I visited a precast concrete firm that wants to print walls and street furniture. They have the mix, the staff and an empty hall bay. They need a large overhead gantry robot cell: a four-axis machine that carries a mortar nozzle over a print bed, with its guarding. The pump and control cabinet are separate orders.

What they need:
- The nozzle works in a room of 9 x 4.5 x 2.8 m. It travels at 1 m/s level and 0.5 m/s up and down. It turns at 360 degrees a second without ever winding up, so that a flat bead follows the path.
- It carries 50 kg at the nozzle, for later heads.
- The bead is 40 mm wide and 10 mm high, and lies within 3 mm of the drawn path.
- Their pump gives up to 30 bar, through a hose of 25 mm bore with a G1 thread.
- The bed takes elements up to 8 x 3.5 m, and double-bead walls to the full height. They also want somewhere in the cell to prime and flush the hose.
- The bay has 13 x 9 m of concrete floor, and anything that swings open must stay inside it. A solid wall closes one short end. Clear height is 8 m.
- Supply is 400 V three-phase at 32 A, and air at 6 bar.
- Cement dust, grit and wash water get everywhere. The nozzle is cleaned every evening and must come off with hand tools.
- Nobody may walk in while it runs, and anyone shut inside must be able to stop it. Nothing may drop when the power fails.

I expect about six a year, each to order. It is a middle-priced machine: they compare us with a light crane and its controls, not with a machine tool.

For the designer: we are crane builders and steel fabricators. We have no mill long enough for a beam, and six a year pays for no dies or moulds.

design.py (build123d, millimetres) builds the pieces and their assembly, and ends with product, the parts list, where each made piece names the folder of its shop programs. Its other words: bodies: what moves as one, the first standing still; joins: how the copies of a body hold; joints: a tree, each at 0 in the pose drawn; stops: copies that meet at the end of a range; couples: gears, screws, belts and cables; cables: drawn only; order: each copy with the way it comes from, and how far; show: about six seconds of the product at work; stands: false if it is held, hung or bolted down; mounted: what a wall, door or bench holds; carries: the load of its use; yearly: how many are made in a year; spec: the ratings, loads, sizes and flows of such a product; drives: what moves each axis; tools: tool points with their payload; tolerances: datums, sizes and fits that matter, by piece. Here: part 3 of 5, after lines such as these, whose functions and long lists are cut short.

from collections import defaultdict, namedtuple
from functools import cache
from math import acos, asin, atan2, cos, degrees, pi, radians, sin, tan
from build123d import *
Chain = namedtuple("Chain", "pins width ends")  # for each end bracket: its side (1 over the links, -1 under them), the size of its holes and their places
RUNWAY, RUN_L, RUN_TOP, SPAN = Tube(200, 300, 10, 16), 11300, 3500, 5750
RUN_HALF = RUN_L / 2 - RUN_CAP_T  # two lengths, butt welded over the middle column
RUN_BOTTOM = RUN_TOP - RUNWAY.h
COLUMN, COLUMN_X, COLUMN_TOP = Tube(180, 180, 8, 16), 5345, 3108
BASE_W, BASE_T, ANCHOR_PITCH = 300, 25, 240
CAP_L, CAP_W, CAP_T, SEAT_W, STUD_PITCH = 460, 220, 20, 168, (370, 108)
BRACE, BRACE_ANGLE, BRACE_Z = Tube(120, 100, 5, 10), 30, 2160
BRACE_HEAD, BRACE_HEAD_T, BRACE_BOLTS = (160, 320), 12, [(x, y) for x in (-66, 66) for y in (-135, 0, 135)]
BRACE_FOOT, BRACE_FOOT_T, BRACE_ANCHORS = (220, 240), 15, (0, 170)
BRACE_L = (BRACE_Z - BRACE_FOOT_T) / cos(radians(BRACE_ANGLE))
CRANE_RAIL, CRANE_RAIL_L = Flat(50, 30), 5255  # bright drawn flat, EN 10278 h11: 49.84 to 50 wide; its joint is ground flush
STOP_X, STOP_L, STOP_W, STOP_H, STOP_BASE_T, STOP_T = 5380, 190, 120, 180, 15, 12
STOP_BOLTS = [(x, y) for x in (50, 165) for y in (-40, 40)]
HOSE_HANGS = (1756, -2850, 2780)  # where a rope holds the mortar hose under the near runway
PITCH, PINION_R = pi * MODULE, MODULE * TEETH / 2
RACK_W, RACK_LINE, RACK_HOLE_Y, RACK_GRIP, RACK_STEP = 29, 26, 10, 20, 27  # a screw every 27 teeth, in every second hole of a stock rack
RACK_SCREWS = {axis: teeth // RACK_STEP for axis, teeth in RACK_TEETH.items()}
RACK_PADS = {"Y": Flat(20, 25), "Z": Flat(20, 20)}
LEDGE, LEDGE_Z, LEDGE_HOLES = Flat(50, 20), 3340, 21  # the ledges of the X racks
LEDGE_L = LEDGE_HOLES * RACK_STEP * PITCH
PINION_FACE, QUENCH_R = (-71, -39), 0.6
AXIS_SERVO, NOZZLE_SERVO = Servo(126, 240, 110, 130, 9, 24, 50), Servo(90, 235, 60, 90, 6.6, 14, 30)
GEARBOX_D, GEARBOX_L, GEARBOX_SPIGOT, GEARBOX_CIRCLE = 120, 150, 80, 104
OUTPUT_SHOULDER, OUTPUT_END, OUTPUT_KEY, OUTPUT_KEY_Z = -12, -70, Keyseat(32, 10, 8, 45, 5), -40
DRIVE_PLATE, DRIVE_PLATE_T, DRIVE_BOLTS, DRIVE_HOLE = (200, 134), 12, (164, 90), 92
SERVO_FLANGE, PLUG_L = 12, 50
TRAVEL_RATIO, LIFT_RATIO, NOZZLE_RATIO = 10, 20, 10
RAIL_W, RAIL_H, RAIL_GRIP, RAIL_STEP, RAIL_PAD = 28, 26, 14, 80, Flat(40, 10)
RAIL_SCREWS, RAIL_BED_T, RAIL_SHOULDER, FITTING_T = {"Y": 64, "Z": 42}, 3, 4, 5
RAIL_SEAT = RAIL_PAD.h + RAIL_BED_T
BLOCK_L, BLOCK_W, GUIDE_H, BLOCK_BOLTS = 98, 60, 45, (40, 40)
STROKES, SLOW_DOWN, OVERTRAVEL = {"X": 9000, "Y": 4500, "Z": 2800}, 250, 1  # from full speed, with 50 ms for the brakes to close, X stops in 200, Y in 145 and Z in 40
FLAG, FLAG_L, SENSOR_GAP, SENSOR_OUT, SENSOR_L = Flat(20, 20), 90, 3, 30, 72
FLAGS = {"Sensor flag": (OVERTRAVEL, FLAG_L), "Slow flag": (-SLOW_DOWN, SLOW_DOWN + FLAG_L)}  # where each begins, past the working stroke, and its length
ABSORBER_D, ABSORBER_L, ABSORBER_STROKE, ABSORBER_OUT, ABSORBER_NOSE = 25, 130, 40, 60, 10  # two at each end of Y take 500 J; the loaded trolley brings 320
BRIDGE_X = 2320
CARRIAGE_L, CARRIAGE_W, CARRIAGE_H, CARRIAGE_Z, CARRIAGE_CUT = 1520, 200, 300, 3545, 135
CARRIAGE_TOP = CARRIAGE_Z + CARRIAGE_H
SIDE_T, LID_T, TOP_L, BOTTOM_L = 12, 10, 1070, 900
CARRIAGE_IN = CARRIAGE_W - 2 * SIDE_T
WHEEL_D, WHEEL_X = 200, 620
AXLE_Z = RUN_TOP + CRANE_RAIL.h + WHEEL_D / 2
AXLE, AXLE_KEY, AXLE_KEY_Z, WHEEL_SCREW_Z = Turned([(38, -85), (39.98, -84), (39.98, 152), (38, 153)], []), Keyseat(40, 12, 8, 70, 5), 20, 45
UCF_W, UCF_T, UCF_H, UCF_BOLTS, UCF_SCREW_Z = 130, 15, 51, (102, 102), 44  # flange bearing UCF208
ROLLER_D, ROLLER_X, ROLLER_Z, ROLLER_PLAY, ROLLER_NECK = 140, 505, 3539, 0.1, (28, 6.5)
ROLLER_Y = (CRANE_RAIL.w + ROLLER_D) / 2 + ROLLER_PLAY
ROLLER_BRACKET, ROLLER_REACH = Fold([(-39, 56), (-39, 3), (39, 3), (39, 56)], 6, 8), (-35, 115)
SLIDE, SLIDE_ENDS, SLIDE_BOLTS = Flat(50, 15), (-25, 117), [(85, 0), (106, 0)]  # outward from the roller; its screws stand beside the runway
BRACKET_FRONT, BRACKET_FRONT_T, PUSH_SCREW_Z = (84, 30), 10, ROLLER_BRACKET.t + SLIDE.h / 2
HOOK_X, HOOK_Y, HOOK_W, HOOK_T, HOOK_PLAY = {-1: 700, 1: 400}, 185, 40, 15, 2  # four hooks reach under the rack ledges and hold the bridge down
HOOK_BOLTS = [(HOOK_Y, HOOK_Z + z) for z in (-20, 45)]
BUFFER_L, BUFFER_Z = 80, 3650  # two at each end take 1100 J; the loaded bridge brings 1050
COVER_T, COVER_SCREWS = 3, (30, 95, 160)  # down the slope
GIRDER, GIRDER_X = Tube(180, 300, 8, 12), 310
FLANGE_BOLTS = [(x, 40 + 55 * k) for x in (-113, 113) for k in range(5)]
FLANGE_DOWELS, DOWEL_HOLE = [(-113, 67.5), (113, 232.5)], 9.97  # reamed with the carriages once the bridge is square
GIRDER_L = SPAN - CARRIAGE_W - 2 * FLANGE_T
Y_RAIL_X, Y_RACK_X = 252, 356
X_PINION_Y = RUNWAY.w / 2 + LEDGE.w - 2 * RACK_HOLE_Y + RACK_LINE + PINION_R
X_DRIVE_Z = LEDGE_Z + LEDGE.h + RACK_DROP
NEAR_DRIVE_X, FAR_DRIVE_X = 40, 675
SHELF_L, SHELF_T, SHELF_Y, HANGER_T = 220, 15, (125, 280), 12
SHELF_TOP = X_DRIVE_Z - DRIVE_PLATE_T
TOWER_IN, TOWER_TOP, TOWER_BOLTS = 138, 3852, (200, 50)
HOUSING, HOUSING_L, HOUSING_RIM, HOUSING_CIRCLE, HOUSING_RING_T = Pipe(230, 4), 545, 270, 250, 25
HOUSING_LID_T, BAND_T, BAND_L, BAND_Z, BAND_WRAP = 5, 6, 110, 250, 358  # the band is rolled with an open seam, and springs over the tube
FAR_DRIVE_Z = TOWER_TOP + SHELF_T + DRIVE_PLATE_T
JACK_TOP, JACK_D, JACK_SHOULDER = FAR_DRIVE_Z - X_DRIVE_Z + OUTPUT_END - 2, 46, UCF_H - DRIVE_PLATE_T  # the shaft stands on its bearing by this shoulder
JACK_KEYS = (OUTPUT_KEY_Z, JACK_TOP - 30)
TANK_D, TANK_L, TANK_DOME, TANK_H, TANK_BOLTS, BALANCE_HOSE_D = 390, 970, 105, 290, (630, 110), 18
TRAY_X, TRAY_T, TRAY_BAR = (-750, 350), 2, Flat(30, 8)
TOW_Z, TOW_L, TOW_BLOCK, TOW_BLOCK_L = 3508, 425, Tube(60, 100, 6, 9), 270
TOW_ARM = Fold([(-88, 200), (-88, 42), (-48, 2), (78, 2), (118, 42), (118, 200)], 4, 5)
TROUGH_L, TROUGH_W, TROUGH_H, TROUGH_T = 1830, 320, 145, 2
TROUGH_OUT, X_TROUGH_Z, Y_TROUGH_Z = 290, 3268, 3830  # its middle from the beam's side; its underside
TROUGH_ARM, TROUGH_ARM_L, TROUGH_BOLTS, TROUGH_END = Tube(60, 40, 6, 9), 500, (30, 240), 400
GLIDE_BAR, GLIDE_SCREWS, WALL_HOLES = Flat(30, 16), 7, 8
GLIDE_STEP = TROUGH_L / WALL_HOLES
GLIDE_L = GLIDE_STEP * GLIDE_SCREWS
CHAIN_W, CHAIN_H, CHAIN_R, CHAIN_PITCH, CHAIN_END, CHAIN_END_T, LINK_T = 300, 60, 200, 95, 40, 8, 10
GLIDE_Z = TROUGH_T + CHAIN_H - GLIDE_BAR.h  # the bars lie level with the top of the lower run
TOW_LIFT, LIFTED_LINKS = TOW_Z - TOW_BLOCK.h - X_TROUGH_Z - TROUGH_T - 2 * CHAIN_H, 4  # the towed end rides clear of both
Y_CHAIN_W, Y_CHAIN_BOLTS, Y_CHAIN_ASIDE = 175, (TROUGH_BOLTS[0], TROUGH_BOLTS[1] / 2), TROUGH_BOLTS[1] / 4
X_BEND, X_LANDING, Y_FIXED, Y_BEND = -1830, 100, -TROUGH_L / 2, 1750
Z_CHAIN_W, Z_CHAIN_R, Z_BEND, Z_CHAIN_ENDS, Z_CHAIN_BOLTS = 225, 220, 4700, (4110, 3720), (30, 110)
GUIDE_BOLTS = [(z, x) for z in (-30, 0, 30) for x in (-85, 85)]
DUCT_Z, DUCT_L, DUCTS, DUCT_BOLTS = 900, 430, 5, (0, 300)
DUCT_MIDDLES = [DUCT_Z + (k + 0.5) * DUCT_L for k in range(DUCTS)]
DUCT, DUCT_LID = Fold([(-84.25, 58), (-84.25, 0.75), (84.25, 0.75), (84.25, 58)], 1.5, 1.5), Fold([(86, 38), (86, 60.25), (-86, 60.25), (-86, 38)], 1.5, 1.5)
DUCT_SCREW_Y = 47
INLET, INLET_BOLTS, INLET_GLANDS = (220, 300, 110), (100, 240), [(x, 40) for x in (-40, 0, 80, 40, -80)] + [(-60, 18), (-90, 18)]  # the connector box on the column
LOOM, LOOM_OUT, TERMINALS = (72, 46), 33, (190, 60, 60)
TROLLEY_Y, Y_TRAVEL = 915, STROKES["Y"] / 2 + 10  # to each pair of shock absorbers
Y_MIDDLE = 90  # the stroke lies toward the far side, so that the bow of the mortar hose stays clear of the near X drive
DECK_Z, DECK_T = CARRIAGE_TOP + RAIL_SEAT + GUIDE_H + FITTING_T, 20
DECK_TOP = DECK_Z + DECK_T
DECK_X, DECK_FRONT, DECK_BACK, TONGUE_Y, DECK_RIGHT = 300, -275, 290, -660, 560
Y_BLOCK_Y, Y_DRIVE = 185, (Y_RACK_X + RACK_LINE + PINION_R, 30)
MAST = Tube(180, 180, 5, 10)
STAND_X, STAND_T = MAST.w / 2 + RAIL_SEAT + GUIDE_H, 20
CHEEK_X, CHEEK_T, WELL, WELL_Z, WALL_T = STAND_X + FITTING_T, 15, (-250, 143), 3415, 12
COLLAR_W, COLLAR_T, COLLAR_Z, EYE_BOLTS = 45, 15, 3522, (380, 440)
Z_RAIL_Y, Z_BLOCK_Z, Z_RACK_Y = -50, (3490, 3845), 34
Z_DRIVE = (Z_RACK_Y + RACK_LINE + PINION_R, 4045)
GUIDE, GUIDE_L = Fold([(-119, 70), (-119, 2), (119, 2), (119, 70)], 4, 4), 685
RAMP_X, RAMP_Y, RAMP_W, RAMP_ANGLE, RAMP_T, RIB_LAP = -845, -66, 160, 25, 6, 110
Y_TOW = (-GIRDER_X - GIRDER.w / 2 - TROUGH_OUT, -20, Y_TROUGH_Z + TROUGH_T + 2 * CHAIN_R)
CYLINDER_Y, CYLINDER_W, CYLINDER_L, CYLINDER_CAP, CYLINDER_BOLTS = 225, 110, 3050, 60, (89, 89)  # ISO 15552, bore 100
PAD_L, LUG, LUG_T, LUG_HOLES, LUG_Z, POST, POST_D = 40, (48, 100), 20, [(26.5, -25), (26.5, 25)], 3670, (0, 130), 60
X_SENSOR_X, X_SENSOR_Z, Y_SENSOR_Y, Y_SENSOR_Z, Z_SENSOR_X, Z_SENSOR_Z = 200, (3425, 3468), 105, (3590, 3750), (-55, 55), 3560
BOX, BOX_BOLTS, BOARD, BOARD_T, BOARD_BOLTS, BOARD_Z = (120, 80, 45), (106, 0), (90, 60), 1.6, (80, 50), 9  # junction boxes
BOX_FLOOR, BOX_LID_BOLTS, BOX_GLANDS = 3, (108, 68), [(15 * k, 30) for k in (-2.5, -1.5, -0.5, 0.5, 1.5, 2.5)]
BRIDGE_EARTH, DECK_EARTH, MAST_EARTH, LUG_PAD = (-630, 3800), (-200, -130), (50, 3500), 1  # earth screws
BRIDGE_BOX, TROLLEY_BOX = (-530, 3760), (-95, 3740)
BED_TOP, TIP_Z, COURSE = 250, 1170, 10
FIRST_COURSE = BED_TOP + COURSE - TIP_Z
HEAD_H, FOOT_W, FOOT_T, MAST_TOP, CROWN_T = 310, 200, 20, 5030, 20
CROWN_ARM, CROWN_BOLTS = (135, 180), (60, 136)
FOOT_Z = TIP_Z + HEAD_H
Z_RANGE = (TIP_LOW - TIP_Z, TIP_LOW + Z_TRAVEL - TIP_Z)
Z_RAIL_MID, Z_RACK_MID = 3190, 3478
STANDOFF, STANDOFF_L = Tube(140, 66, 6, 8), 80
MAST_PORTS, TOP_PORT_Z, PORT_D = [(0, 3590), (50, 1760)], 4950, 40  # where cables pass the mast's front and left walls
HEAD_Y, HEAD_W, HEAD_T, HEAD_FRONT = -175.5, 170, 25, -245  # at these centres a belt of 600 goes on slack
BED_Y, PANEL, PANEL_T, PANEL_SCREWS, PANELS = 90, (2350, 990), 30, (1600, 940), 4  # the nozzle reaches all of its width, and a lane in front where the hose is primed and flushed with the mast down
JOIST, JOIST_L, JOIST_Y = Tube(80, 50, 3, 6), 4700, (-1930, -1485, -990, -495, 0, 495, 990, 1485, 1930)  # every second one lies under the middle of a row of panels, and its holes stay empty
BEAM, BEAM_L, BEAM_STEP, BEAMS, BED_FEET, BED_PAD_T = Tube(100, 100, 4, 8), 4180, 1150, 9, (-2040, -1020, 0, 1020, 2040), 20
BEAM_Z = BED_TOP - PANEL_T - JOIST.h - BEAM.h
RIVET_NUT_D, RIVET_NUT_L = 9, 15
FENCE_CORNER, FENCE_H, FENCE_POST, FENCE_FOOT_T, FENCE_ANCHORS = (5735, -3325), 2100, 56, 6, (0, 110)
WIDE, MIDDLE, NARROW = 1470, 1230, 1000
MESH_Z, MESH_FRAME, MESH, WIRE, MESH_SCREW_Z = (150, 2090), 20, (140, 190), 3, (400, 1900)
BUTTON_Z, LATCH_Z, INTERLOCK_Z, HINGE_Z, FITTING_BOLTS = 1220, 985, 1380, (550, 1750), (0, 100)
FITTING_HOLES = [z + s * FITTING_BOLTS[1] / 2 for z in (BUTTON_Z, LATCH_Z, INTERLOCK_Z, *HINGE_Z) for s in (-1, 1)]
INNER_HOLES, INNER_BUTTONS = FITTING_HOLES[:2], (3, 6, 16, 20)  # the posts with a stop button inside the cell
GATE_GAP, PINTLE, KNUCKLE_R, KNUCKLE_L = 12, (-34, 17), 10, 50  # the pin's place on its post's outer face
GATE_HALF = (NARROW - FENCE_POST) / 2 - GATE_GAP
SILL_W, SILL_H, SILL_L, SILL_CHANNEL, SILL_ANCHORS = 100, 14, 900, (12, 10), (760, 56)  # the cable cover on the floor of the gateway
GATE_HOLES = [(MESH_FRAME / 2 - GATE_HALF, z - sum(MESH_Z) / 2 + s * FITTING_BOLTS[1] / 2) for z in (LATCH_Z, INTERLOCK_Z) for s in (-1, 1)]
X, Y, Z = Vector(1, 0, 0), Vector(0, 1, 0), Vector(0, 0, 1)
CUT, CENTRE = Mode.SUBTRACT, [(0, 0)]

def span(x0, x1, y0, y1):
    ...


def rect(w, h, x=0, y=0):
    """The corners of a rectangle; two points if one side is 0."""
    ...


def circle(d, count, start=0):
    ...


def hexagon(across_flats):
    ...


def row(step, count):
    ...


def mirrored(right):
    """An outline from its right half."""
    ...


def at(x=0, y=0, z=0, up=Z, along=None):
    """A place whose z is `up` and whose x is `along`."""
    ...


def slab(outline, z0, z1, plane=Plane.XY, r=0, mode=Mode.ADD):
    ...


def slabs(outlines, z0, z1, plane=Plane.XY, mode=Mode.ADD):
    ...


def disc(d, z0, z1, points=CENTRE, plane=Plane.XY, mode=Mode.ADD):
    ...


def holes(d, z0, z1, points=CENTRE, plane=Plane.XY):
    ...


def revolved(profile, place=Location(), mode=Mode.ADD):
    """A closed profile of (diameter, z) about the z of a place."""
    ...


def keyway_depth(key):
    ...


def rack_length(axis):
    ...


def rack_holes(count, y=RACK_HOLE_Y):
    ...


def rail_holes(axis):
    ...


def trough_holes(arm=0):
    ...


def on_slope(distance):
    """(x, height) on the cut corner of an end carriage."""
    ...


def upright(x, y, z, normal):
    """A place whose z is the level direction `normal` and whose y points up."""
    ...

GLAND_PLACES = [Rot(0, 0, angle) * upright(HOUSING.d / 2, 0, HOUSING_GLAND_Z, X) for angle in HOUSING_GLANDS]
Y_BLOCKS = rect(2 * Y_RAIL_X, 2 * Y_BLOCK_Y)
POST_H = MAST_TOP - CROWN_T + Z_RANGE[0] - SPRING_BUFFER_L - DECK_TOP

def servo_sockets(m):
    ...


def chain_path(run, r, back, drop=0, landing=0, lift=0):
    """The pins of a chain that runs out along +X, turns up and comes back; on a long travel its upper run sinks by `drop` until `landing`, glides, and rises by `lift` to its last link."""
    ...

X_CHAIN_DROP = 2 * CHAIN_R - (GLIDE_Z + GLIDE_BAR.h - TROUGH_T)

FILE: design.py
CHAINS = {"X": Chain(chain_path(-X_BEND, CHAIN_R, -BRIDGE_X, X_CHAIN_DROP, -X_LANDING, TOW_LIFT), CHAIN_W, [(side, 6.6, rect(*TROUGH_BOLTS)) for side in (-1, 1)]),
          "Y": Chain(chain_path(Y_BEND - Y_FIXED, CHAIN_R, TROLLEY_Y + Y_TOW[1] - Y_FIXED), Y_CHAIN_W, [(-1, 6.6, rect(*Y_CHAIN_BOLTS))] * 2),
          "Z": Chain(chain_path(Z_BEND - Z_CHAIN_ENDS[0], Z_CHAIN_R, Z_CHAIN_ENDS[1] - Z_CHAIN_ENDS[0]), Z_CHAIN_W, [(-1, 6, GUIDE_BOLTS), (1, 6.6, rect(*Z_CHAIN_BOLTS))])}


def bracket_place(chain, moving):
    pin, side = chain.pins[-moving], chain.ends[moving][0]
    return at(pin.X + CHAIN_END, pin.Y + side * CHAIN_H / 2, 0, -side * Y)


def chain_links(pins, width, first_bar):
    ways = [(b - a).normalized() for a, b in zip(pins, pins[1:])]
    mitres = [Z.cross(a + b) * (CHAIN_H / 2 / (1 + a.dot(b))) for a, b in zip(ways[:1] + ways, ways + ways[-1:])]
    band = [pin - m for pin, m in zip(pins, mitres)] + [pin + m for pin, m in zip(pins, mitres)][::-1]
    for z in (-width / 2, width / 2 - LINK_T):
        slabs([band], z, z + LINK_T)
    holes(18, -width, width, [(pin.X, pin.Y) for pin in pins[1:-1]])
    slabs([[(pins[k] + pins[k + 1]) / 2 + ways[k] * u + Z.cross(ways[k]) * v for u, v in rect(26, 6, 0, side * (CHAIN_H / 2 - 15))]
           for k in range(first_bar, len(ways) - 1, 2) for side in (-1, 1)], (LINK_T - width) / 2, (width - LINK_T) / 2)  # crossbars on every second link


@cache
def make_energy_chain(axis, moving):
    chain = CHAINS[axis]
    straight, inside = sum(abs(pin.Y) < 1 for pin in chain.pins), chain.width - 2 * LINK_T - 0.4
    with BuildPart() as p:
        if axis != "Z":
            chain_links(*((chain.pins[straight - 2:], chain.width, 3) if moving else (chain.pins[:straight], inside, 2)))
        elif not moving:
            chain_links(chain.pins[:-1], chain.width, 2)
        plate = Plane(bracket_place(chain, moving))
        slab(rect(2 * CHAIN_END, inside if moving == (axis == "Z") else chain.width), 0, CHAIN_END_T, plate)
        holes(chain.ends[moving][1], 0, CHAIN_END_T, chain.ends[moving][2], plate)
    return p.part


# ======== Bought units: bed feet and the fence system

@cache
def make_levelling_foot():
    with BuildPart() as p:
        revolved([(0, 0), (120, 0), (120, 8), (40, 22), (20, 22), (20, BEAM_Z + 20), (0, BEAM_Z + 20)])
        slab(hexagon(24), 22, 34)
    return p.part


@cache
def make_fence_post():
    with BuildPart() as p:
        slab(rect(FENCE_POST + 6, FENCE_ANCHORS[1] + 40), 0, FENCE_FOOT_T, r=6)
        slab(rect(FENCE_POST, FENCE_POST), FENCE_FOOT_T, FENCE_H)
        slab(rect(FENCE_POST - 8, FENCE_POST - 8), FENCE_FOOT_T, FENCE_H - 4, mode=CUT)
        holes(6, -FENCE_POST, FENCE_POST, [(0, z) for z in MESH_SCREW_Z], Plane.YZ)
        holes(6, -FENCE_POST, FENCE_POST, [(0, z) for z in MESH_SCREW_Z], Plane.XZ)
        holes(6, 0, FENCE_POST, [(0, z) for z in FITTING_HOLES], Plane.XZ)
        holes(6, -FENCE_POST, 0, [(0, z) for z in INNER_HOLES], Plane.XZ)
        slab(rect(FENCE_POST + 4, FENCE_POST + 4), FENCE_H - 4, FENCE_H + 4)  # cap
        holes(11, 0, FENCE_FOOT_T, rect(*FENCE_ANCHORS))
    return p.part

@cache
def make_fence_panel(bay):
    """Frame, middle rail and welded mesh; the mesh lies on the outer face."""
    w, h = bay - FENCE_POST, MESH_Z[1] - MESH_Z[0]
    clear_w, clear_h = w - 2 * MESH_FRAME, (h - 3 * MESH_FRAME) / 2
    columns, rows = round(clear_w / MESH[0]), round(clear_h / MESH[1])
    step_x, step_y = (clear_w + WIRE) / columns, (clear_h + WIRE) / rows
    fields = row(clear_h + MESH_FRAME, 2)
    meshes = [Wire.make_polygon(rect(step_x - WIRE, step_y - WIRE, x, middle + y)) for middle in fields for x in row(step_x, columns) for y in row(step_y, rows)]
    with BuildPart() as p:
        slab(rect(w, h), -MESH_FRAME / 2, MESH_FRAME / 2)
        slabs([rect(clear_w + 2, clear_h + 2, 0, y) for y in fields], -MESH_FRAME / 2, MESH_FRAME / 2, mode=CUT)
        holes(6.6, -w, w, [(z - sum(MESH_Z) / 2, 0) for z in MESH_SCREW_Z], Plane.YZ)
        extrude(Pos(0, 0, MESH_FRAME / 2) * Face(Wire.make_polygon(rect(w - 2, h - 2)), meshes), WIRE, dir=Z, clean=False)
    return p.part


@cache
def make_gate():
    x, z = NARROW / 2 + PINTLE[0], FENCE_POST / 2 + PINTLE[1]
    with BuildPart() as p:
        add(make_fence_panel(NARROW - 2 * GATE_GAP))
        for height in HINGE_Z:
            level = Plane.XZ.offset(sum(MESH_Z) / 2 - height - KNUCKLE_L / 2)
            slab(span(GATE_HALF - MESH_FRAME + 2, GATE_HALF - 5, MESH_FRAME / 2, z), 0, KNUCKLE_L, level)
            slab(span(GATE_HALF - MESH_FRAME + 2, x, z - KNUCKLE_R, z + KNUCKLE_R), 0, KNUCKLE_L, level)
            disc(2 * KNUCKLE_R - 1, 0, KNUCKLE_L, [(x, z)], level)
            holes(12.2, 0, KNUCKLE_L, [(x, z)], level)
        holes(6, -MESH_FRAME, MESH_FRAME, GATE_HOLES)
    return p.part


@cache
def make_cable_cover():
    with BuildPart() as p:
        half = [(SILL_W / 2, 0), (SILL_W / 2, 1), (SILL_W / 2 - 10, FENCE_FOOT_T), (16, FENCE_FOOT_T), (10, SILL_H)]
        slab(mirrored(half), -SILL_L / 2, SILL_L / 2, Plane.YZ)
        slab(rect(SILL_L, SILL_CHANNEL[0]), 0, SILL_CHANNEL[1], mode=CUT)
        holes(11, 0, FENCE_FOOT_T, rect(*SILL_ANCHORS))
    return p.part


@cache
def make_post_fitting(kind):
    with BuildPart() as p:
        slab(rect(FENCE_POST - 8, FITTING_BOLTS[1] + 20), 0, 4, r=4)
        if kind == "button":
            slab(rect(72, 76), 4, 60, r=8)
            revolved([(0, 60), (24, 60), (24, 74), (40, 76), (40, 86), (26, 92), (0, 92)])
        elif kind == "interlock":
            slab(span(-110, 35, -36, 36), 4, 44, r=5)
        elif kind == "striker":
            slab(span(-90, 25, -38, 38), 4, 25, r=5)
        else:
            slab(span(PINTLE[0] + KNUCKLE_R, -4, -38, 38), 4, PINTLE[1] + 24)
            slab(span(PINTLE[0] - KNUCKLE_R, -4, -38, -KNUCKLE_L / 2), 4, PINTLE[1] + KNUCKLE_R)
            disc(12, -KNUCKLE_L / 2, KNUCKLE_L / 2, [PINTLE], Plane.XZ)
        holes(6.6, 0, 4, rect(*FITTING_BOLTS))
    return p.part


@cache
def make_gate_fitting(kind):
    with BuildPart() as p:
        slab(rect(MESH_FRAME - 2, FITTING_BOLTS[1] + 20), 0, 4, r=4)
        slab(span(-10, 60 if kind == "lock" else 20, -38, 38), 4, 46, r=5)
        if kind == "lock":
            slab(span(-70, 0, -30, 30), 40, 46)  # this lip shuts on the striker
            disc(20, 46, 70, [(20, 0)])
            slab(span(8, 140, -11, 11), 70, 84, r=8)
        holes(6.6, 0, 4, rect(*FITTING_BOLTS))
    return p.part


# ======== Where each copy stands, on which body, how it is joined and when it is put

PLACES, BODIES, JOINS, ORDER, JOINTS, COUPLES, MOUNTED, SCREWS = defaultdict(list), defaultdict(list), [], [], [], [], [], {}
SCREW_NAMES = {"ISO4762": "Cap screw", "ISO4017": "Hexagon bolt", "ISO7380": "Button screw", "ISO10642": "Countersunk screw", "ISO4026": "Set screw", "ISO7045": "Pan screw", "TAPPING": "Tapping screw", "ROD": "Levelling stud"}
CAP, HEXAGON, BUTTON, SUNK, GRUB, PAN, TAPPING, STUD = SCREW_NAMES  # class 8.8, stainless on the head; on all that moves they go in with thread locker
HERE, HALF_TURNS = [Location()], [Rot(0, 0, 0), Rot(0, 0, 180)]


def turn(place, way):
    return (place * Pos(way)).position - place.position


def listed(vector):
    return [round(v, 4) for v in vector]


def place_of(copy):
    piece, _, number = copy.rpartition("-")
    return PLACES[piece][int(number) - 1]


class Bench:
    """A group that is built aside, about its own origin."""

    def __init__(self, name, body, origin=Location(), steps=None):
        self.name, self.body, self.origin, self.steps = name, body, origin, [] if steps is None else steps

    def on(self, place=Location(), body=None):
        return Bench(self.name, body or self.body, self.origin * place, self.steps)

    def copy(self, piece, place, body=None):
        PLACES[piece].append(self.origin * place)
        BODIES[body or self.body].append(f"{piece}-{len(PLACES[piece])}")
        return BODIES[body or self.body][-1]

    def step(self, copies, way, travel):
        self.steps.append({"put": copies} | ({"in_place": way} if isinstance(way, str) else {"from": listed(turn(self.origin, way)), "travel": travel} if self.steps else {}))
        return copies

    def lead(self, piece, place, *moves):
        """A copy that goes round a corner; the moves run from its place outward."""
        self.steps.append({"put": [self.copy(piece, place)], "path": [listed(turn(self.origin, move)) for move in moves]})

    def put(self, piece, places=HERE, way=None, travel=60, body=None, **joins):
        """Copies come from `way`, or else each down its own z."""
        copies, ways = [], defaultdict(list)
        for place in places:
            copies.append(self.copy(piece, place, body))
            ways[tuple(listed(turn(place, Z) if way is None else way))].append(copies[-1])
        for direction, together in ways.items():
            self.step(together, Vector(direction), travel)
        JOINS.extend([a, b, kind] for kind, others in joins.items() for a in copies for b in others)
        return copies

    def screw(self, standard, d, length, points, place=Location()):
        size = f"{'M' * (standard != TAPPING)}{d}x{length}"
        SCREWS[f"{SCREW_NAMES[standard]} {size}"] = {"bought": f"{standard} {size}"}
        return self.put(f"{SCREW_NAMES[standard]} {size}", [place * Pos(x, y) for x, y in points], travel=length + 2)

    def screw_on_washer(self, standard, length, points, place=Location()):
        self.put("Washer M10", [place * Pos(x, y) for x, y in points], travel=length)
        self.screw(standard, 10, length, points, place * Pos(0, 0, 2))

    def anchor(self, piece, points, z):
        MOUNTED.extend(self.put(piece, [Pos(x, y, z) for x, y in points], travel=160))

    def take(self, group, way=Z, travel=300):
        ORDER.append({"group": group.name, "steps": group.steps})
        self.step(["@" + group.name], way, travel)


def hinge(body, on, place):
    JOINTS.append({"name": body, "type": "hinge", "on": on, "moves": body, "at": listed(place.position), "axis": listed(turn(place, Z))})


def in_mesh(rack, axis, drive):
    """The turn of a pinion that sets one of its teeth in the nearest gap of its rack."""
    pinion = place_of(rack).inverse() * drive
    along = pinion.position.X + rack_length(axis) / 2
    roll = (round(along / PITCH) * PITCH - along) / PINION_R
    tooth = turn(pinion.inverse(), Vector(sin(roll), -cos(roll)))
    return Rot(0, 0, degrees(atan2(tooth.Y, tooth.X)))


def fit_servo(bench, piece, m, rotor, insides):
    case, *_, turning = bench.step([bench.copy(piece, Location())] + [bench.copy(f"{piece} {inside}", Location()) for inside in insides] + [bench.copy(f"{piece} rotor", Location(), rotor)], Z, 70)
    bench.screw(CAP, int(m.hole - 0.5), 25, circle(m.circle, 4, 45), Pos(0, 0, SERVO_FLANGE))
    hinge(rotor, bench.body, bench.origin)
    return {"by": [case, turning], "plugs": bench.put("Servo plug", [Pos(socket) for socket in servo_sockets(m)], travel=20)}


def fit_gear_motor(bench, name, gearbox, ratio, spin, clock):
    _, output, sun = bench.step([bench.copy(gearbox, Location()), bench.copy(f"{gearbox} output", spin, f"{name} pinion"),
                                 bench.copy(f"{gearbox} input", Pos(0, 0, GEARBOX_L) * Rot(0, 0, clock), f"{name} rotor")], Z, 100)
    hinge(f"{name} pinion", bench.body, bench.origin)
    COUPLES.append({"follows": f"{name} rotor", "drive": f"{name} pinion", "ratio": ratio, "between": [sun, output], "unit": True})
    bench.on(spin, f"{name} pinion").put("Pinion key", [Pos(0, 0, OUTPUT_KEY_Z)], X, 20)
    return fit_servo(bench.on(Pos(0, 0, GEARBOX_L) * Rot(0, 0, clock)), "Axis servo", AXIS_SERVO, f"{name} rotor", ("stator", "brake", "encoder"))


def fit_pinion(bench, slide, rack, sense):
    pinion, = bench.put("Pinion", HERE, -Z, 70)
    bench.put("Pinion washer", [at(0, 0, PINION_FACE[0], -Z)], travel=10)
    bench.screw(HEXAGON, 12, 25, CENTRE, at(0, 0, PINION_FACE[0] - 5, -Z))
    COUPLES.insert(0, {"follows": bench.body, "drive": slide, "ratio": sense * degrees(1 / PINION_R), "between": [pinion, rack]})


def fit_drive(bench, name, place, slide, rack, sense, clock=0, gearbox="Travel gearbox", ratio=TRAVEL_RATIO):
    drive = Bench(f"{name} drive", bench.body, bench.origin * place)
    spin = in_mesh(rack, slide, drive.origin)
    motor = fit_gear_motor(drive, name, gearbox, ratio, spin, clock)
    drive.put("Drive plate", [Pos(0, 0, -DRIVE_PLATE_T)], -Z, 80)
    drive.screw(SUNK, 8, 25, circle(GEARBOX_CIRCLE, 4, 45), at(0, 0, -DRIVE_PLATE_T, -Z))
    fit_pinion(drive.on(spin, f"{name} pinion"), slide, rack, sense)
    bench.on(place).take(drive, Z, 100)
    bench.screw_on_washer(CAP, 30, rect(*DRIVE_BOLTS), place)
    return motor


def fit_trough_arms(bench, places, beams):
    for place, beam in zip(places, beams):
        root = bench.on(place).put("Arm plate", [upright(0, 0, -TROUGH_ARM.h / 2, X)], weld=beam)
        arm = bench.on(place).put("Trough arm", HERE, X, weld=root)
        bench.on(place).put("Trough stay", [upright(TROUGH_OUT + s * (TROUGH_W / 2 + 1.5), 3 * s, 0, -s * Y) for s in (-1, 1)], Z, weld=arm)


def fit_chain(bench, axis, place, towed_by):
    bench.step([bench.copy(f"{axis} chain", place), bench.copy(f"{axis} chain moving end", place, towed_by)], "threaded", 0)
    return bench.origin * place


def fit_flags(bench, axis, middles, beams):
    """The middles lie where the slide's two sensors look at half stroke."""
    for (piece, (start, length)), middle in zip(FLAGS.items(), middles):
        for s, beam in zip((-1, 1), beams):
            bench.put(piece, [middle * Pos(s * (STROKES[axis] / 2 + start + length / 2), 0)], weld=beam)


def fit_earth(bench, d=5):
    """On a spot that is masked against the paint."""
    lug, = bench.put("Earth lug", travel=15)
    bench.screw(BUTTON, d, 12, CENTRE, Pos(0, 0, LUG_PAD))
    return lug


def fit_junction_box(bench):
    box, = bench.put("Junction box")
    bench.screw(CAP, 4, 12, rect(*BOX_BOLTS), Pos(0, 0, BOX_FLOOR))
    bench.put("Junction board", [Pos(0, 0, BOARD_Z)])
    bench.screw(PAN, 3, 8, rect(*BOARD_BOLTS), Pos(0, 0, BOARD_Z + BOARD_T))
    bench.put("Junction lid", [Pos(0, 0, BOX[2])], travel=20)
    bench.screw(CAP, 4, 12, rect(*BOX_LID_BOLTS), Pos(0, 0, BOX[2] + BOX_FLOOR))
    return box


X_TRAVEL = STOP_X - CARRIAGE_L / 2 - BUFFER_L
MAST_AT = Pos(BRIDGE_X, TROLLEY_Y)
JOINTS += [{"name": "X", "type": "slide", "on": "frame", "moves": "bridge", "at": [BRIDGE_X, -SPAN / 2, AXLE_Z], "axis": [1, 0, 0], "range": [-X_TRAVEL - BRIDGE_X, X_TRAVEL - BRIDGE_X]},
           {"name": "Y", "type": "slide", "on": "bridge", "moves": "trolley", "at": [BRIDGE_X + Y_RAIL_X, TROLLEY_Y, DECK_Z - 30], "axis": [0, 1, 0], "range": [Y_MIDDLE - Y_TRAVEL - TROLLEY_Y, Y_MIDDLE + Y_TRAVEL - TROLLEY_Y]},
           {"name": "Z", "type": "slide", "on": "trolley", "moves": "mast", "at": [BRIDGE_X, TROLLEY_Y + Z_RAIL_Y, LUG_Z], "axis": [0, 0, 1], "range": list(Z_RANGE)},
           {"name": "C", "type": "hinge", "on": "mast", "moves": "nozzle", "at": [BRIDGE_X, TROLLEY_Y + HEAD_Y, FOOT_Z], "axis": [0, 0, 1]}]  # endless, on its rotary seal
site = Bench("site", "frame", steps=ORDER)


def erect_column(number, place, corner):
    column = Bench(f"column {number}", "frame", place)
    base = column.put("Base plate")
    tube = column.put("Corner column" if corner else "Middle column", weld=base)  # all welds are MAG fillets
    column.put("Cap plate", [Pos(0, 0, COLUMN_TOP) * Rot(0, 0, place.orientation.Z)], weld=tube)
    MOUNTED.extend(base)
    braced, foot_x = [Rot(0, 0, 0), Rot(0, 0, 90)] * corner, COLUMN.w / 2 + BRACE_HEAD_T + BRACE_L * sin(radians(BRACE_ANGLE))
    for k, side in enumerate(braced, 1):
        brace = Bench(f"brace {number}.{k}", "frame", place * side)
        foot = brace.put("Brace foot", [Pos(foot_x, 0)])
        strut = brace.put("Brace", [Pos(foot_x, 0, BRACE_FOOT_T) * Rot(0, -BRACE_ANGLE, 0)], Z, weld=foot)
        brace.put("Brace head", [upright(COLUMN.w / 2, 0, BRACE_Z, X)], -X, weld=strut)
        column.on(side).take(brace, X, 100)
        column.on(side).screw(CAP, 8, 20, BRACE_BOLTS, upright(COLUMN.w / 2 + BRACE_HEAD_T, 0, BRACE_Z, X))
        MOUNTED.extend(foot)
    site.take(column)
    site.on(place).anchor("Frame anchor", rect(ANCHOR_PITCH, ANCHOR_PITCH), BASE_T)
    for side in braced:
        site.on(place * side).anchor("Brace anchor", rect(*BRACE_ANCHORS, foot_x), BRACE_FOOT_T)


X_ARMS = [TROUGH_END - 3 * TROUGH_L] + row(TROUGH_L, 5) + [3 * TROUGH_L - TROUGH_END]
Y_ARMS = [TROUGH_END - 1.5 * TROUGH_L] + row(TROUGH_L, 2) + [1.5 * TROUGH_L - TROUGH_END]
X_TROUGH_Y = -SPAN / 2 - RUNWAY.w / 2 - TROUGH_OUT


def erect_runway(name, y):
    runway = Bench(f"{name} runway", "frame", Pos(0, y))
    halves = []
    for half in HALF_TURNS:
        halves += runway.on(half).put("Runway half", [Pos(0, 0, RUN_TOP)], X, weld=halves[:])
        runway.on(half).put("Runway cap", [upright(RUN_HALF, 0, RUN_TOP - RUNWAY.h / 2, X)], weld=halves[-1:])
    under = lambda x: halves if x == 0 else [halves[x < 0]]
    rails = []
    for s in (-1, 1):  # their running faces are masked against the paint
        rails += runway.put("Crane rail", [Pos(s * CRANE_RAIL_L / 2, 0, RUN_TOP)], weld=under(s) + rails)
    drive_x, ledge_y = NEAR_DRIVE_X if y < 0 else FAR_DRIVE_X, (RUNWAY.w + LEDGE.w) / 2
    rack_x, _ = min(rack_holes(2 * LEDGE_HOLES), key=lambda hole: abs(hole[0] - drive_x))
    for s in (-1, 1):
        runway.put("Rack ledge", [Pos(s * LEDGE_L / 2, ledge_y, LEDGE_Z)], Y, weld=under(s))
    for x in row(COLUMN_X, 3):
        runway.put("Runway seat", [at(x, 0, RUN_BOTTOM, -Z)], weld=under(x))
    if y < 0:
        fit_trough_arms(runway, [at(x, -RUNWAY.w / 2, X_TROUGH_Z, Z, -Y) for x in X_ARMS], map(under, X_ARMS))
        fit_flags(runway, "X", [at(X_SENSOR_X, RUNWAY.w / 2, z, Y) for z in X_SENSOR_Z], [under(-1), under(1)])
        runway.put("Rope eye", [upright(HOSE_HANGS[0], HOSE_HANGS[1] - y, RUN_BOTTOM, -Y)], -Z, weld=under(HOSE_HANGS[0]))
    seat = Pos(rack_x, X_PINION_Y - PINION_R - RACK_LINE, LEDGE_Z + LEDGE.h)
    rack, = runway.put("X rack", [seat])
    runway.screw(CAP, 8, 35, rack_holes(RACK_SCREWS["X"]), seat * Pos(0, 0, RACK_GRIP))
    studs = [stud for x in row(COLUMN_X, 3) for stud in rect(*STUD_PITCH, x)]
    runway.screw(STUD, 20, 115, studs, at(0, 0, RUN_BOTTOM - 117, -Z))
    runway.put("Thin nut M20", [at(*stud, RUN_BOTTOM - CAP_T, -Z) for stud in studs], travel=100)
    runway.put("Flange nut", [Pos(*stud, COLUMN_TOP + CAP_T) for stud in studs], -Z, 70)
    site.take(runway)
    site.on(Pos(0, y)).put("Flange nut", [at(*stud, COLUMN_TOP, -Z) for stud in studs], travel=30)
    for half in HALF_TURNS:
        stop = Bench(f"{name} stop {half.orientation.Z:.0f}", "frame", Pos(0, y) * half * Pos(STOP_X, 0, RUN_TOP))
        base = stop.put("Stop base")
        face = stop.put("Stop face", [upright(0, 0, STOP_BASE_T, X)], Z, weld=base)
        stop.put("Stop gusset", [upright(0, STOP_T / 2, STOP_BASE_T, -Y)], X, weld=base + face)
        site.take(stop)
        site.on(stop.origin).screw(HEXAGON, 10, 25, STOP_BOLTS, Pos(0, 0, STOP_BASE_T))
    return rack


for number, (x, y, quarters) in enumerate([(-1, -1, 0), (1, -1, 1), (1, 1, 2), (-1, 1, 3), (0, -1, 0), (0, 1, 2)], 1):
    erect_column(number, Pos(x * COLUMN_X, y * SPAN / 2) * Rot(0, 0, 90 * quarters), x != 0)
near_rack, far_rack = erect_runway("near", -SPAN / 2), erect_runway("far", SPAN / 2)

# ---- Print bed
bed = Bench("bed frame", "frame", Pos(0, BED_Y))
beam_xs, panels = row(BEAM_STEP, BEAMS), [(x, y) for x in row(PANEL[0], PANELS) for y in row(PANEL[1], PANELS)]
deck_screws = [hole for x, y in panels for hole in rect(*PANEL_SCREWS, x, y)]
beams = bed.put("Bed beam", [at(x, 0, BEAM_Z, Z, Y) for x in beam_xs[:1]])
for middle in row(JOIST_L, 2):
    joists = bed.put("Bed joist", [Pos(middle, y, BEAM_Z + BEAM.h) for y in JOIST_Y], weld=beams[-1:])
    beams += bed.put("Bed beam", [at(x, 0, BEAM_Z, Z, Y) for x in beam_xs[len(beams):] if x <= middle + JOIST_L / 2], -Z, weld=joists)
    for y, joist in zip(JOIST_Y, joists):
        bed.put("Rivet nut", [Pos(u, v, BED_TOP - PANEL_T - RIVET_NUT_L) for u, v in deck_screws if abs(u - middle) < JOIST_L / 2 and abs(v - y) < JOIST.w / 2], travel=20, crimp=[joist])
for x, beam in zip(beam_xs, beams):
    bed.put("Bed pad", [at(x, y, BEAM_Z, -Z) for y in BED_FEET], weld=[beam])
bed.put("Thin nut M20", [at(x, y, BEAM_Z - BED_PAD_T, -Z) for x in beam_xs for y in BED_FEET])  # locks the foot once the bed is level
MOUNTED += bed.put("Levelling foot", [Pos(x, y) for x in beam_xs for y in BED_FEET], -Z)  # the bed only stands on the floor, by its weight
site.take(bed, Z, 4000)
site.put("Bed panel", [Pos(x, BED_Y + y, BED_TOP - PANEL_T) for x, y in panels])
site.screw(SUNK, 6, 45, deck_screws, Pos(0, BED_Y, BED_TOP))

# ---- X trough, its chain, and the duct down to the connector box
for x in row(TROUGH_L, 6):
    site.put("Trough", [upright(x, X_TROUGH_Y, X_TROUGH_Z, X)], Z, 200)
for k in range(3):
    for half in HALF_TURNS:
        wall = site.on(Pos(3 * TROUGH_L - (k + 0.5) * GLIDE_L, X_TROUGH_Y, X_TROUGH_Z + GLIDE_Z) * half)
        wall.put("Glide bar", [Pos(0, TROUGH_T + (GLIDE_BAR.w - TROUGH_W) / 2)], travel=100)
        wall.screw(BUTTON, 5, 20, [(u, 0) for u in row(GLIDE_STEP, GLIDE_SCREWS)], upright(0, -TROUGH_W / 2, GLIDE_BAR.h / 2, -Y))
floor = Pos(0, X_TROUGH_Y, X_TROUGH_Z + TROUGH_T)
site.screw(BUTTON, 6, 12, [bolt for x in X_ARMS if x for bolt in trough_holes(x)], floor)
x_chain = fit_chain(site, "X", floor * upright(0, 0, CHAIN_H / 2, Y), "bridge")
site.screw(BUTTON, 6, 16, rect(*TROUGH_BOLTS), floor * Pos(0, 0, CHAIN_END_T))
DUCT_Y = -SPAN / 2 - COLUMN.h / 2
inlet = site.on(upright(0, DUCT_Y, DUCT_Z - INLET[1] / 2, -Y))
inlet.put("Connector box")
inlet.screw(BUTTON, 6, 12, rect(*INLET_BOLTS), Pos(0, 0, 2))
inlet.put("Blanking plug", [Pos(*bolt, INLET[2]) for bolt in rect(*INLET_BOLTS)], travel=15)
duct = site.on(at(0, DUCT_Y, 0, Z, -X))
duct.put("Duct", [Pos(0, 0, z) for z in DUCT_MIDDLES], Y)
*duct_bolts, top_bolt = [bolt for z in DUCT_MIDDLES for bolt in rect(*DUCT_BOLTS, 0, z)]
duct_back = duct.on(upright(0, DUCT.t, 0, Y))
duct_back.screw(BUTTON, 6, 12, duct_bolts)
duct_back.put("Duct grommet", [Pos(top_bolt)])
duct_back.screw(BUTTON, 6, 12, [top_bolt], Pos(0, 0, 2))
inlet.put("Loom grommet", [at(0, INLET[1] / 2, LOOM_OUT, Y)], travel=15)
duct.put("Duct lid", [Pos(0, 0, z) for z in DUCT_MIDDLES], Y)
for s in (-1, 1):
    duct.screw(TAPPING, 4.2, 9.5, [(0, z) for z in DUCT_MIDDLES], upright(s * (DUCT_LID.line[0][0] + DUCT_LID.t / 2), DUCT_SCREW_Y, 0, s * X))


def fit_wheel(bench, name):
    """Along the axle: one flange bearing inside its side plate, the other outside."""
    def bearing(z, way, travel):
        bench.step([bench.copy("Flange bearing", Pos(0, 0, z)), bench.copy("Bearing insert", Pos(0, 0, z), name)], way, travel)

    bearing(-CARRIAGE_IN / 2, X, 200)
    bench.screw(HEXAGON, 14, 45, rect(*UCF_BOLTS), at(0, 0, -CARRIAGE_W / 2, -Z))
    bench.put("Lock nut M14", [Pos(x, y, UCF_T - CARRIAGE_IN / 2) for x, y in rect(*UCF_BOLTS)], travel=50)
    wheel, = bench.put("Wheel", HERE, X, 250, name)
    axle = Bench(f"{name} axle", name, bench.origin)
    axle.put("Axle")
    axle.put("Wheel key", [Pos(0, 0, AXLE_KEY_Z)], X, 20)
    bench.take(axle, Z, 200)
    bearing(CARRIAGE_W / 2, Z, 60)
    bench.screw(HEXAGON, 14, 45, rect(*UCF_BOLTS), Pos(0, 0, CARRIAGE_W / 2 + UCF_T))
    bench.put("Lock nut M14", [at(x, y, CARRIAGE_IN / 2, -Z) for x, y in rect(*UCF_BOLTS)], travel=20)
    turning = bench.on(body=name)
    turning.screw(GRUB, 10, 16, [(0, WHEEL_SCREW_Z)], at(keyway_depth(AXLE_KEY) - 0.3 + 16, 0, 0, X))
    turning.screw(GRUB, 8, 8, [(0, z + UCF_SCREW_Z) for z in (-CARRIAGE_IN / 2, CARRIAGE_W / 2)], at(AXLE_KEY.shaft / 2 + 8, 0, 0, X))
    hinge(name, "bridge", bench.origin)
    return wheel


def hook_places(side):
    return [upright(x - HOOK_T / 2, 0, CARRIAGE_Z, X) for x in (-HOOK_X[side], HOOK_X[side])]


def build_carriage(name, side):
    carriage = Bench(f"{name} carriage", "bridge", Pos(BRIDGE_X, side * SPAN / 2))
    box = carriage.on(HALF_TURNS[side > 0])
    inner = box.put("Inner side", [upright(0, CARRIAGE_W / 2, CARRIAGE_Z, -Y)])
    between = box.put("Carriage bottom", [Pos(0, 0, CARRIAGE_Z)], -Y, weld=inner) + box.put("Carriage top", [Pos(0, 0, CARRIAGE_TOP - LID_T)], -Y, weld=inner)
    between += box.put("Carriage end", [half * upright(CARRIAGE_L / 2 - SIDE_T, 0, CARRIAGE_Z, X) for half in HALF_TURNS], -Y, weld=inner)
    outer = box.put("Outer side", [upright(0, -CARRIAGE_IN / 2, CARRIAGE_Z, -Y)], weld=between)
    rollers = []
    for s, plate in ((-1, outer), (1, inner)):
        for x in (-ROLLER_X, ROLLER_X):
            bracket = box.put("Roller bracket", [upright(x, s * CARRIAGE_W / 2, ROLLER_Z, s * Y)], -Z, 70, weld=plate)
            box.put("Bracket front", [upright(x, s * (CARRIAGE_W / 2 + ROLLER_REACH[1]), ROLLER_Z, s * Y)], weld=bracket)
            rollers.append(box.on(at(x, s * ROLLER_Y, ROLLER_Z + ROLLER_BRACKET.t, Z, s * Y)))
    carriage.put("Hook hanger", hook_places(side), Y, weld=inner if side < 0 else outer)
    if side < 0:
        hangers = carriage.put("Drive hanger", [upright(NEAR_DRIVE_X + x, 0, CARRIAGE_Z, X) for x in (-SHELF_L / 2 - HANGER_T, SHELF_L / 2)], Y, weld=inner)
        carriage.put("Drive shelf", [Pos(NEAR_DRIVE_X, X_PINION_Y, SHELF_TOP - SHELF_T)], -Z, weld=hangers)
        carriage.put("Sensor plate", [upright(X_SENSOR_X, RUNWAY.w / 2 + FLAG.h + SENSOR_GAP + SENSOR_OUT + LID_T, X_SENSOR_Z[0], -Y)], X, weld=hangers[1:])
        carriage.put("Tow arm", [upright(0, -CARRIAGE_W / 2, TOW_Z, -Y)], weld=outer)
    else:
        webs = carriage.put("Tower web", [upright(FAR_DRIVE_X + x, 0, CARRIAGE_Z, X) for x in (-TOWER_IN / 2 - HANGER_T, TOWER_IN / 2)], Y, weld=outer)
        carriage.put("Tower foot", [Pos(FAR_DRIVE_X, X_PINION_Y, SHELF_TOP - SHELF_T)], -Z, weld=webs)
        carriage.put("Tower top", [Pos(FAR_DRIVE_X, X_PINION_Y, TOWER_TOP)], weld=webs)
    for k, half in enumerate(HALF_TURNS, 1):
        end = carriage.on(half)
        wheel = fit_wheel(end.on(at(WHEEL_X, 0, AXLE_Z, -Y, -Z)), f"{name} wheel {k}")
        COUPLES.append({"follows": f"{name} wheel {k}", "drive": "X", "ratio": (-1) ** k * degrees(2 / WHEEL_D), "between": [wheel, f"Crane rail-{3 + side}"], "friction": True})
        end.put("Wheel cover", [upright(0, 0, CARRIAGE_Z, -Y)], -Y, 220)
        for x, z in map(on_slope, COVER_SCREWS):
            end.screw(BUTTON, 5, 12, rect(CARRIAGE_W - SIDE_T, 0), at(x, 0, CARRIAGE_Z + z, (X + Z).normalized(), Y) * Pos(0, 0, COVER_T))
        end.put("Bridge buffer", [at(CARRIAGE_L / 2, 0, BUFFER_Z, X)], travel=30)
    for k, slide in enumerate(rollers, 1):
        stud = Pos(0, 0, -ROLLER_NECK[1])
        slide.lead("Roller slide", Location(), BRACKET_FRONT[1] * Z, 170 * X)
        slide.screw_on_washer(CAP, 20, SLIDE_BOLTS, at(0, 0, -ROLLER_BRACKET.t, -Z))
        slide.screw(GRUB, 10, 16, CENTRE, at(SLIDE_ENDS[1] + 16, 0, SLIDE.h / 2, X))
        slide.lead("Nut M20", Pos(0, 0, SLIDE.h), 70 * X, 100 * Z)
        slide.step([slide.copy("Guide roller stud", stud), slide.copy("Guide roller", stud, f"{name} roller {k}")], -Z, 50)  # tightened for good on the bench
        hinge(f"{name} roller {k}", "bridge", slide.origin * stud)
    return carriage


def fit_sensors(bench, places, wall):
    sensors = bench.put("Limit sensor", places, travel=50)
    bench.put("Sensor nut", [place * Pos(0, 0, SENSOR_OUT + wall) for place in places], travel=35)
    return sensors


def fit_rail(bench, axis, seat):
    cast, = bench.step([bench.copy(f"{axis} rail bed", seat * Pos(0, 0, -RAIL_BED_T))], "poured", 0)
    JOINS.append([cast, cast.replace("bed", "pad"), "glue"])
    bench.put(f"{axis} rail", [seat])
    bench.screw(CAP, 8, 25, rail_holes(axis), seat * Pos(0, 0, RAIL_GRIP))


def fit_rack(bench, axis, seat):
    rack, = bench.put(f"{axis} rack", [seat])
    bench.screw(CAP, 8, 35, rack_holes(RACK_SCREWS[axis]), seat * Pos(0, 0, RACK_GRIP))
    return rack


def build_girder(side):
    girder = Bench("right girder" if side > 0 else "left girder", "bridge", Pos(BRIDGE_X, 0))
    tube = girder.put("Girder", [at(side * GIRDER_X, 0, CARRIAGE_Z, Z, Y)])
    girder.put("Girder flange", [upright(side * GIRDER_X, s * GIRDER_L / 2, CARRIAGE_Z, s * Y) for s in (-1, 1)], weld=tube)
    track = girder.on(Pos(0, Y_MIDDLE))
    track.put("Y rail pad", [at(side * Y_RAIL_X, 0, CARRIAGE_TOP, Z, Y)], weld=tube)
    if side > 0:
        face = GIRDER_X - GIRDER.w / 2
        track.put("Y rack pad", [at(Y_RACK_X + RACK_HOLE_Y, Y_DRIVE[1], CARRIAGE_TOP, Z, Y)], weld=tube)
        lugs = [at(face, s * (Y_TRAVEL + LUG_T / 2 + ABSORBER_OUT), LUG_Z, s * Y, -X) for s in (-1, 1)]
        track.put("Absorber lug", lugs, -X, weld=tube)
        fit_flags(track, "Y", [at(face, Y_SENSOR_Y, z, -X) for z in Y_SENSOR_Z], [tube] * 2)
        track.put("Shock absorber", [lug * Pos(hole) for lug in lugs for hole in LUG_HOLES], travel=90)
        track.put("Absorber nut", [lug * Pos(*hole, LUG_T) for lug in lugs for hole in LUG_HOLES], travel=ABSORBER_L)
        fit_rack(track, "Y", at(Y_RACK_X, Y_DRIVE[1], CARRIAGE_TOP + RACK_PADS["Y"].h, Z, -Y))
    else:
        fit_trough_arms(girder, [at(-GIRDER_X - GIRDER.w / 2, y, Y_TROUGH_Z, Z, -X) for y in Y_ARMS], [tube] * len(Y_ARMS))
    return girder


# ---- Bridge, built on the floor and hoisted
bridge = Bench("bridge", "bridge", Pos(BRIDGE_X, 0))
flange_bolts = [(s * GIRDER_X + x, z) for s in (-1, 1) for x, z in FLANGE_BOLTS]
bridge.take(build_carriage("near", -1))
for side in (-1, 1):
    bridge.take(build_girder(side), Y)
bridge.screw(CAP, 12, 30, flange_bolts, upright(0, -GIRDER_L / 2, CARRIAGE_Z, Y))
bridge.take(build_carriage("far", 1), Y)
bridge.screw(CAP, 12, 30, flange_bolts, upright(0, GIRDER_L / 2, CARRIAGE_Z, -Y))
for k, place in enumerate(PLACES["Girder flange"]):
    bridge.on(bridge.origin.inverse() * place).put("Dowel", [Pos(x, y, -3) for x, y in FLANGE_DOWELS], -Z, 100, press=[f"Girder flange-{k + 1}", f"Inner side-{k % 2 + 1}"])
for side in (-1, 1):
    seat = at(side * Y_RAIL_X, Y_MIDDLE, CARRIAGE_TOP + RAIL_SEAT, Z, Y)
    fit_rail(bridge, "Y", seat)
    bridge.put("Runner block", [seat * Pos(TROLLEY_Y - Y_MIDDLE + s * Y_BLOCK_Y, 0) for s in (-1, 1)], Y, 1950 + Y_MIDDLE, "trolley")
near_end, far_end = bridge.on(Pos(0, -SPAN / 2)), bridge.on(Pos(0, SPAN / 2))
near_motor = fit_drive(near_end, "X near", Pos(NEAR_DRIVE_X, X_PINION_Y, X_DRIVE_Z), "X", near_rack, -1, 90)
x_sensors = fit_sensors(near_end, [upright(X_SENSOR_X, RUNWAY.w / 2 + FLAG.h + SENSOR_GAP, z, Y) for z in X_SENSOR_Z], LID_T)

bridge_earth = fit_earth(near_end.on(at(BRIDGE_EARTH[0], CARRIAGE_W / 2, BRIDGE_EARTH[1], Y, Z)))
near_end.put("Tray bar", [at(x, 0, CARRIAGE_TOP, Z, Y) for x in row(TANK_BOLTS[0], 2)])
near_end.put("Cable tray", [Pos(0, 0, CARRIAGE_TOP + TRAY_BAR.h)])
near_end.screw(BUTTON, 10, 20, rect(*TANK_BOLTS), Pos(0, 0, CARRIAGE_TOP + TRAY_BAR.h + TRAY_T))

for y in row(TROUGH_L, 3):
    bridge.put("Trough", [upright(Y_TOW[0], y, Y_TROUGH_Z, -Y)], Z, 200)
floor = at(Y_TOW[0], 0, Y_TROUGH_Z + TROUGH_T, Z, Y)
y_chain_bolts = rect(*Y_CHAIN_BOLTS, Y_FIXED, Y_CHAIN_ASIDE)
bridge.screw(BUTTON, 6, 12, [bolt for y in Y_ARMS for bolt in trough_holes(y) if bolt not in y_chain_bolts], floor)
far_end.put("Air receiver", [Pos(0, 0, CARRIAGE_TOP)], travel=300)
far_end.screw(HEXAGON, 10, 20, rect(*TANK_BOLTS), Pos(0, 0, CARRIAGE_TOP + 8))

tower = far_end.on(Pos(FAR_DRIVE_X, X_PINION_Y, X_DRIVE_Z))
far_spin = in_mesh(far_rack, "X", tower.origin)
tower.step([tower.copy("Flange bearing", Pos(0, 0, -DRIVE_PLATE_T)), tower.copy("Bearing insert", at(0, 0, -DRIVE_PLATE_T, Z, Y), "X far pinion")], Y, 200)
tower.screw(HEXAGON, 14, 30, rect(*UCF_BOLTS), Pos(0, 0, UCF_T - DRIVE_PLATE_T))
jack = Bench("jack shaft", "X far pinion", tower.origin * far_spin)
jack.put("Jack shaft")
jack.put("Pinion key", [Pos(0, 0, z) for z in JACK_KEYS], X, 20)
jack.put("Shaft coupling", [Pos(0, 0, JACK_TOP + 1)], travel=70)
tower.take(jack, Z, 550)
tower.on(body="X far pinion").screw(GRUB, 8, 8, CENTRE, at(0, AXLE_KEY.shaft / 2 + 8, UCF_SCREW_Z - DRIVE_PLATE_T, Y))
fit_pinion(tower.on(far_spin, "X far pinion"), "X", far_rack, -1)
housing = Bench("drive housing", "bridge", far_end.origin * Pos(FAR_DRIVE_X, X_PINION_Y, FAR_DRIVE_Z))
shell = housing.put("Drive housing", weld=housing.put("Housing base", [Pos(0, 0, -DRIVE_PLATE_T)]))
housing.put("Housing band", [Pos(0, 0, BAND_Z) * Rot(0, 0, 110)], travel=340, weld=shell)
housing.put("Housing ring", [Pos(0, 0, HOUSING_L)], weld=shell)
far_drive = Bench("X far drive", "bridge", housing.origin)
far_motor = fit_gear_motor(far_drive, "X far", "Travel gearbox", TRAVEL_RATIO, far_spin, 0)
housing.take(far_drive, Z, 660)
housing.screw(SUNK, 8, 25, circle(GEARBOX_CIRCLE, 4, 45), at(0, 0, -DRIVE_PLATE_T, -Z))
housing.put("Housing lid", [Pos(0, 0, HOUSING_L + HOUSING_RING_T)])
housing.screw(BUTTON, 6, 16, circle(HOUSING_CIRCLE, 6), Pos(0, 0, HOUSING_L + HOUSING_RING_T + HOUSING_LID_T))
housing_glands = housing.put("Cable gland", GLAND_PLACES, travel=15)
bridge.take(housing, Z, 100)
tower.screw_on_washer(HEXAGON, 30, rect(*TOWER_BOLTS), at(0, 0, TOWER_TOP - X_DRIVE_Z, -Z))

site.take(bridge, Z, 600)
for side, end in ((-1, near_end), (1, far_end)):
    for place in hook_places(side):
        hook = site.on(end.origin * place * Pos(0, 0, HOOK_T), "bridge")
        hook.put("Hook toe", HERE, X, 100)
        hook.screw(CAP, 12, 30, HOOK_BOLTS, Pos(0, 0, HOOK_T))
tow = site.on(Pos(BRIDGE_X, X_TROUGH_Y, TOW_Z), "bridge")
tow.put("Tow block", [at(0, 0, -TOW_BLOCK.h, Z, Y)], X, 200)
tow.screw(BUTTON, 6, 12, rect(*TROUGH_BOLTS), Pos(0, 0, TOW_ARM.t))
tow.screw(BUTTON, 6, 16, rect(*TROUGH_BOLTS), at(0, 0, -TOW_BLOCK.h - CHAIN_END_T, -Z))  # through a window in the trough's floor

# ---- Trolley
trolley = Bench("trolley", "trolley", MAST_AT)
deck = trolley.put("Deck", [Pos(0, 0, DECK_Z)])
cheeks = trolley.put("Left cheek", [upright(-CHEEK_X - CHEEK_T, 0, WELL_Z, X)], -Z, weld=deck) + trolley.put("Right cheek", [upright(CHEEK_X, 0, WELL_Z, X)], -Z, weld=deck)
for s, cheek in zip((-1, 1), cheeks):
    trolley.put("Front wall", [upright(0, WELL[0] - WALL_T * (s < 0), WELL_Z, -s * Y)], -Y, weld=deck + [cheek])
trolley.put("Fairlead", [Pos(0, WELL[0], DECK_Z + DECK_T / 2)], weld=deck)
back_wall = trolley.put("Back wall", [upright(0, WELL[1] + WALL_T, WELL_Z, -Y)], Y, weld=deck + cheeks)
trolley.put("Well collar", [Pos(0, 0, COLLAR_Z)], -Z, 140, weld=cheeks + back_wall)
y_lug, z_lug = upright(CHEEK_X + CHEEK_T, LUG_T / 2, LUG_Z, -Y), at(0, WELL[1] + WALL_T, FOOT_Z + FOOT_T + Z_RANGE[1] + PAD_L + LUG_T, -Z, Y)
trolley.put("Striker lug", [y_lug], X, weld=cheeks[1:])
trolley.put("Buffer lug", [z_lug], Y, weld=back_wall)
trolley.put("Lift stand", [upright(-STAND_X, *Z_DRIVE, -X)], Z, weld=deck)
trolley.put("Buffer post", [Pos(*POST, DECK_TOP)], weld=deck)
trolley.put("Pinion guard", [Pos(0, 0, DECK_Z)], -Z, weld=deck)
trolley.put("Chain guide", [Pos(0, TONGUE_Y, DECK_TOP)], weld=deck)
rib = trolley.put("Tow rib", [upright(0, RAMP_Y + RAMP_T, DECK_TOP, -Y)], -X, weld=deck)
ramp_floor = trolley.put("Cable ramp", [Pos(-DECK_X, RAMP_Y, DECK_TOP - RAMP_T) * Rot(0, RAMP_ANGLE, 180)], -Y, weld=rib)
trolley.put("Ramp stringer", [upright(0, RAMP_Y - RAMP_W, DECK_TOP, -Y)], weld=ramp_floor + deck)
trolley.put("Tow shelf", [Pos(Y_TOW) * Pos(0, 0, -RAMP_T)], weld=rib)
trolley.put("Spring buffer", [Pos(*POST, DECK_TOP + POST_H)], travel=25)
trolley.put("Small buffer", [z_lug * Pos(*hole, LUG_T) for hole in LUG_HOLES], travel=15)
trolley_earth = fit_earth(trolley.on(at(*DECK_EARTH, DECK_TOP, Z, -X)))
y_sensors = fit_sensors(trolley, [upright(CHEEK_X + CHEEK_T + SENSOR_OUT, Y_SENSOR_Y, z, -X) for z in Y_SENSOR_Z], CHEEK_T)
z_seats = [at(s * (MAST.w / 2 + RAIL_SEAT), Z_RAIL_Y, Z_RAIL_MID, s * X, Z) for s in (-1, 1)]
for seat in z_seats:
    trolley.put("Fitting plate", [seat * Pos(z - Z_RAIL_MID, 0, GUIDE_H) for z in Z_BLOCK_Z], -Z, 500)
    trolley.put("Runner block", [seat * Pos(z - Z_RAIL_MID, 0) for z in Z_BLOCK_Z], -Z, 500)
    trolley.screw(CAP, 8, 30, [bolt for z in Z_BLOCK_Z for bolt in rect(*BLOCK_BOLTS, z - Z_RAIL_MID)], seat * Pos(0, 0, GUIDE_H + FITTING_T + CHEEK_T))

# ---- Mast: it enters the trolley from below and gets its crown and its braked drive; then both are hoisted as one.
# For a change of the Z motor it is let down on its buffer
mast = Bench("mast", "mast", MAST_AT)
tube = mast.put("Mast", [Pos(0, 0, FOOT_Z + FOOT_T)], weld=mast.put("Mast flange", [Pos(0, 0, FOOT_Z)]))
mast.put("Mast cap", [Pos(0, 0, MAST_TOP - 2 * CROWN_T)], weld=tube)
mast.put("Z rail pad", [seat * Pos(0, 0, -RAIL_SEAT) for seat in z_seats], weld=tube)
mast.put("Z rack pad", [at(-MAST.w / 2, Z_RACK_Y + RACK_HOLE_Y, Z_RACK_MID, -X, Z)], weld=tube)
mast.put("Chain standoff", [Pos(0, -(MAST.h + STANDOFF.h) / 2, Z_CHAIN_ENDS[1])], -Y, weld=tube)
fit_flags(mast, "Z", [at(x, MAST.h / 2, Z_SENSOR_Z - FIRST_COURSE - STROKES["Z"] / 2, Y, Z) for x in Z_SENSOR_X], [tube] * 2)
z_rack = fit_rack(mast, "Z", at(-MAST.w / 2 - RACK_PADS["Z"].h, Z_RACK_Y, Z_RACK_MID, -X, Z))
for seat in z_seats:
    fit_rail(mast, "Z", seat)
mast.put("Grommet", [upright(x, -MAST.h / 2, z, -Y) for x, z in MAST_PORTS] + [upright(-MAST.w / 2, 0, TOP_PORT_Z, -X)], travel=15)
mast_earth = fit_earth(mast.on(at(MAST_EARTH[0], -MAST.h / 2, MAST_EARTH[1], -Y, Z)))
trolley.take(mast, -Z, 1700)
top_plate = Bench("crown", "mast", MAST_AT * Pos(0, 0, MAST_TOP - CROWN_T))
top_plate.put("Crown gusset", [upright(MAST.w / 2 + 3, 0, 0, X)], -Z, weld=top_plate.put("Mast crown"))
trolley.take(top_plate, Z, 200)
trolley.on(body="mast").screw(SUNK, 12, 40, rect(*CROWN_BOLTS), Pos(0, 0, MAST_TOP))
z_motor = fit_drive(trolley, "Z", at(-STAND_X - STAND_T - DRIVE_PLATE_T, *Z_DRIVE, -X, Y), "Z", z_rack, 1, -90, "Lift gearbox", LIFT_RATIO)
z_chain = fit_chain(trolley, "Z", at(0, TONGUE_Y + GUIDE.t + CHAIN_H / 2, Z_CHAIN_ENDS[0], -X, Z), "mast")
trolley.screw(BUTTON, 6, 12, [(x, z) for z, x in GUIDE_BOLTS], upright(0, TONGUE_Y, Z_CHAIN_ENDS[0], -Y))
trolley.on(body="mast").screw(BUTTON, 6, 16, rect(*Z_CHAIN_BOLTS[::-1]), upright(0, -MAST.h / 2 - STANDOFF.h - CHAIN_END_T, Z_CHAIN_ENDS[1], -Y))
z_sensors = fit_sensors(trolley, [upright(x, WELL[1] - SENSOR_OUT, Z_SENSOR_Z, Y) for x in Z_SENSOR_X], WALL_T)
trolley_box = fit_junction_box(trolley.on(upright(TROLLEY_BOX[0], WELL[1] + WALL_T, TROLLEY_BOX[1], Y)))
aloft = site.on(MAST_AT, "trolley")
aloft.put("Fitting plate", [at(*block, DECK_Z - FITTING_T, Z, Y) for block in Y_BLOCKS])
site.take(trolley, Z, 2600)
aloft.screw(CAP, 8, 35, [bolt for block in Y_BLOCKS for bolt in rect(*BLOCK_BOLTS, *block)], Pos(0, 0, DECK_TOP))
y_motor = fit_drive(aloft, "Y", Pos(*Y_DRIVE, DECK_TOP + DRIVE_PLATE_T), "Y", "Y rack-1", 1, 180)
aloft.put("Rod nut", [Pos(0, CYLINDER_Y, FOOT_Z + FOOT_T)], body="mast")
aloft.step([aloft.copy("Balance cylinder", Pos(0, CYLINDER_Y, DECK_TOP)), aloft.copy("Piston rod", Pos(0, CYLINDER_Y, FOOT_Z), "mast")], Z, 2500)
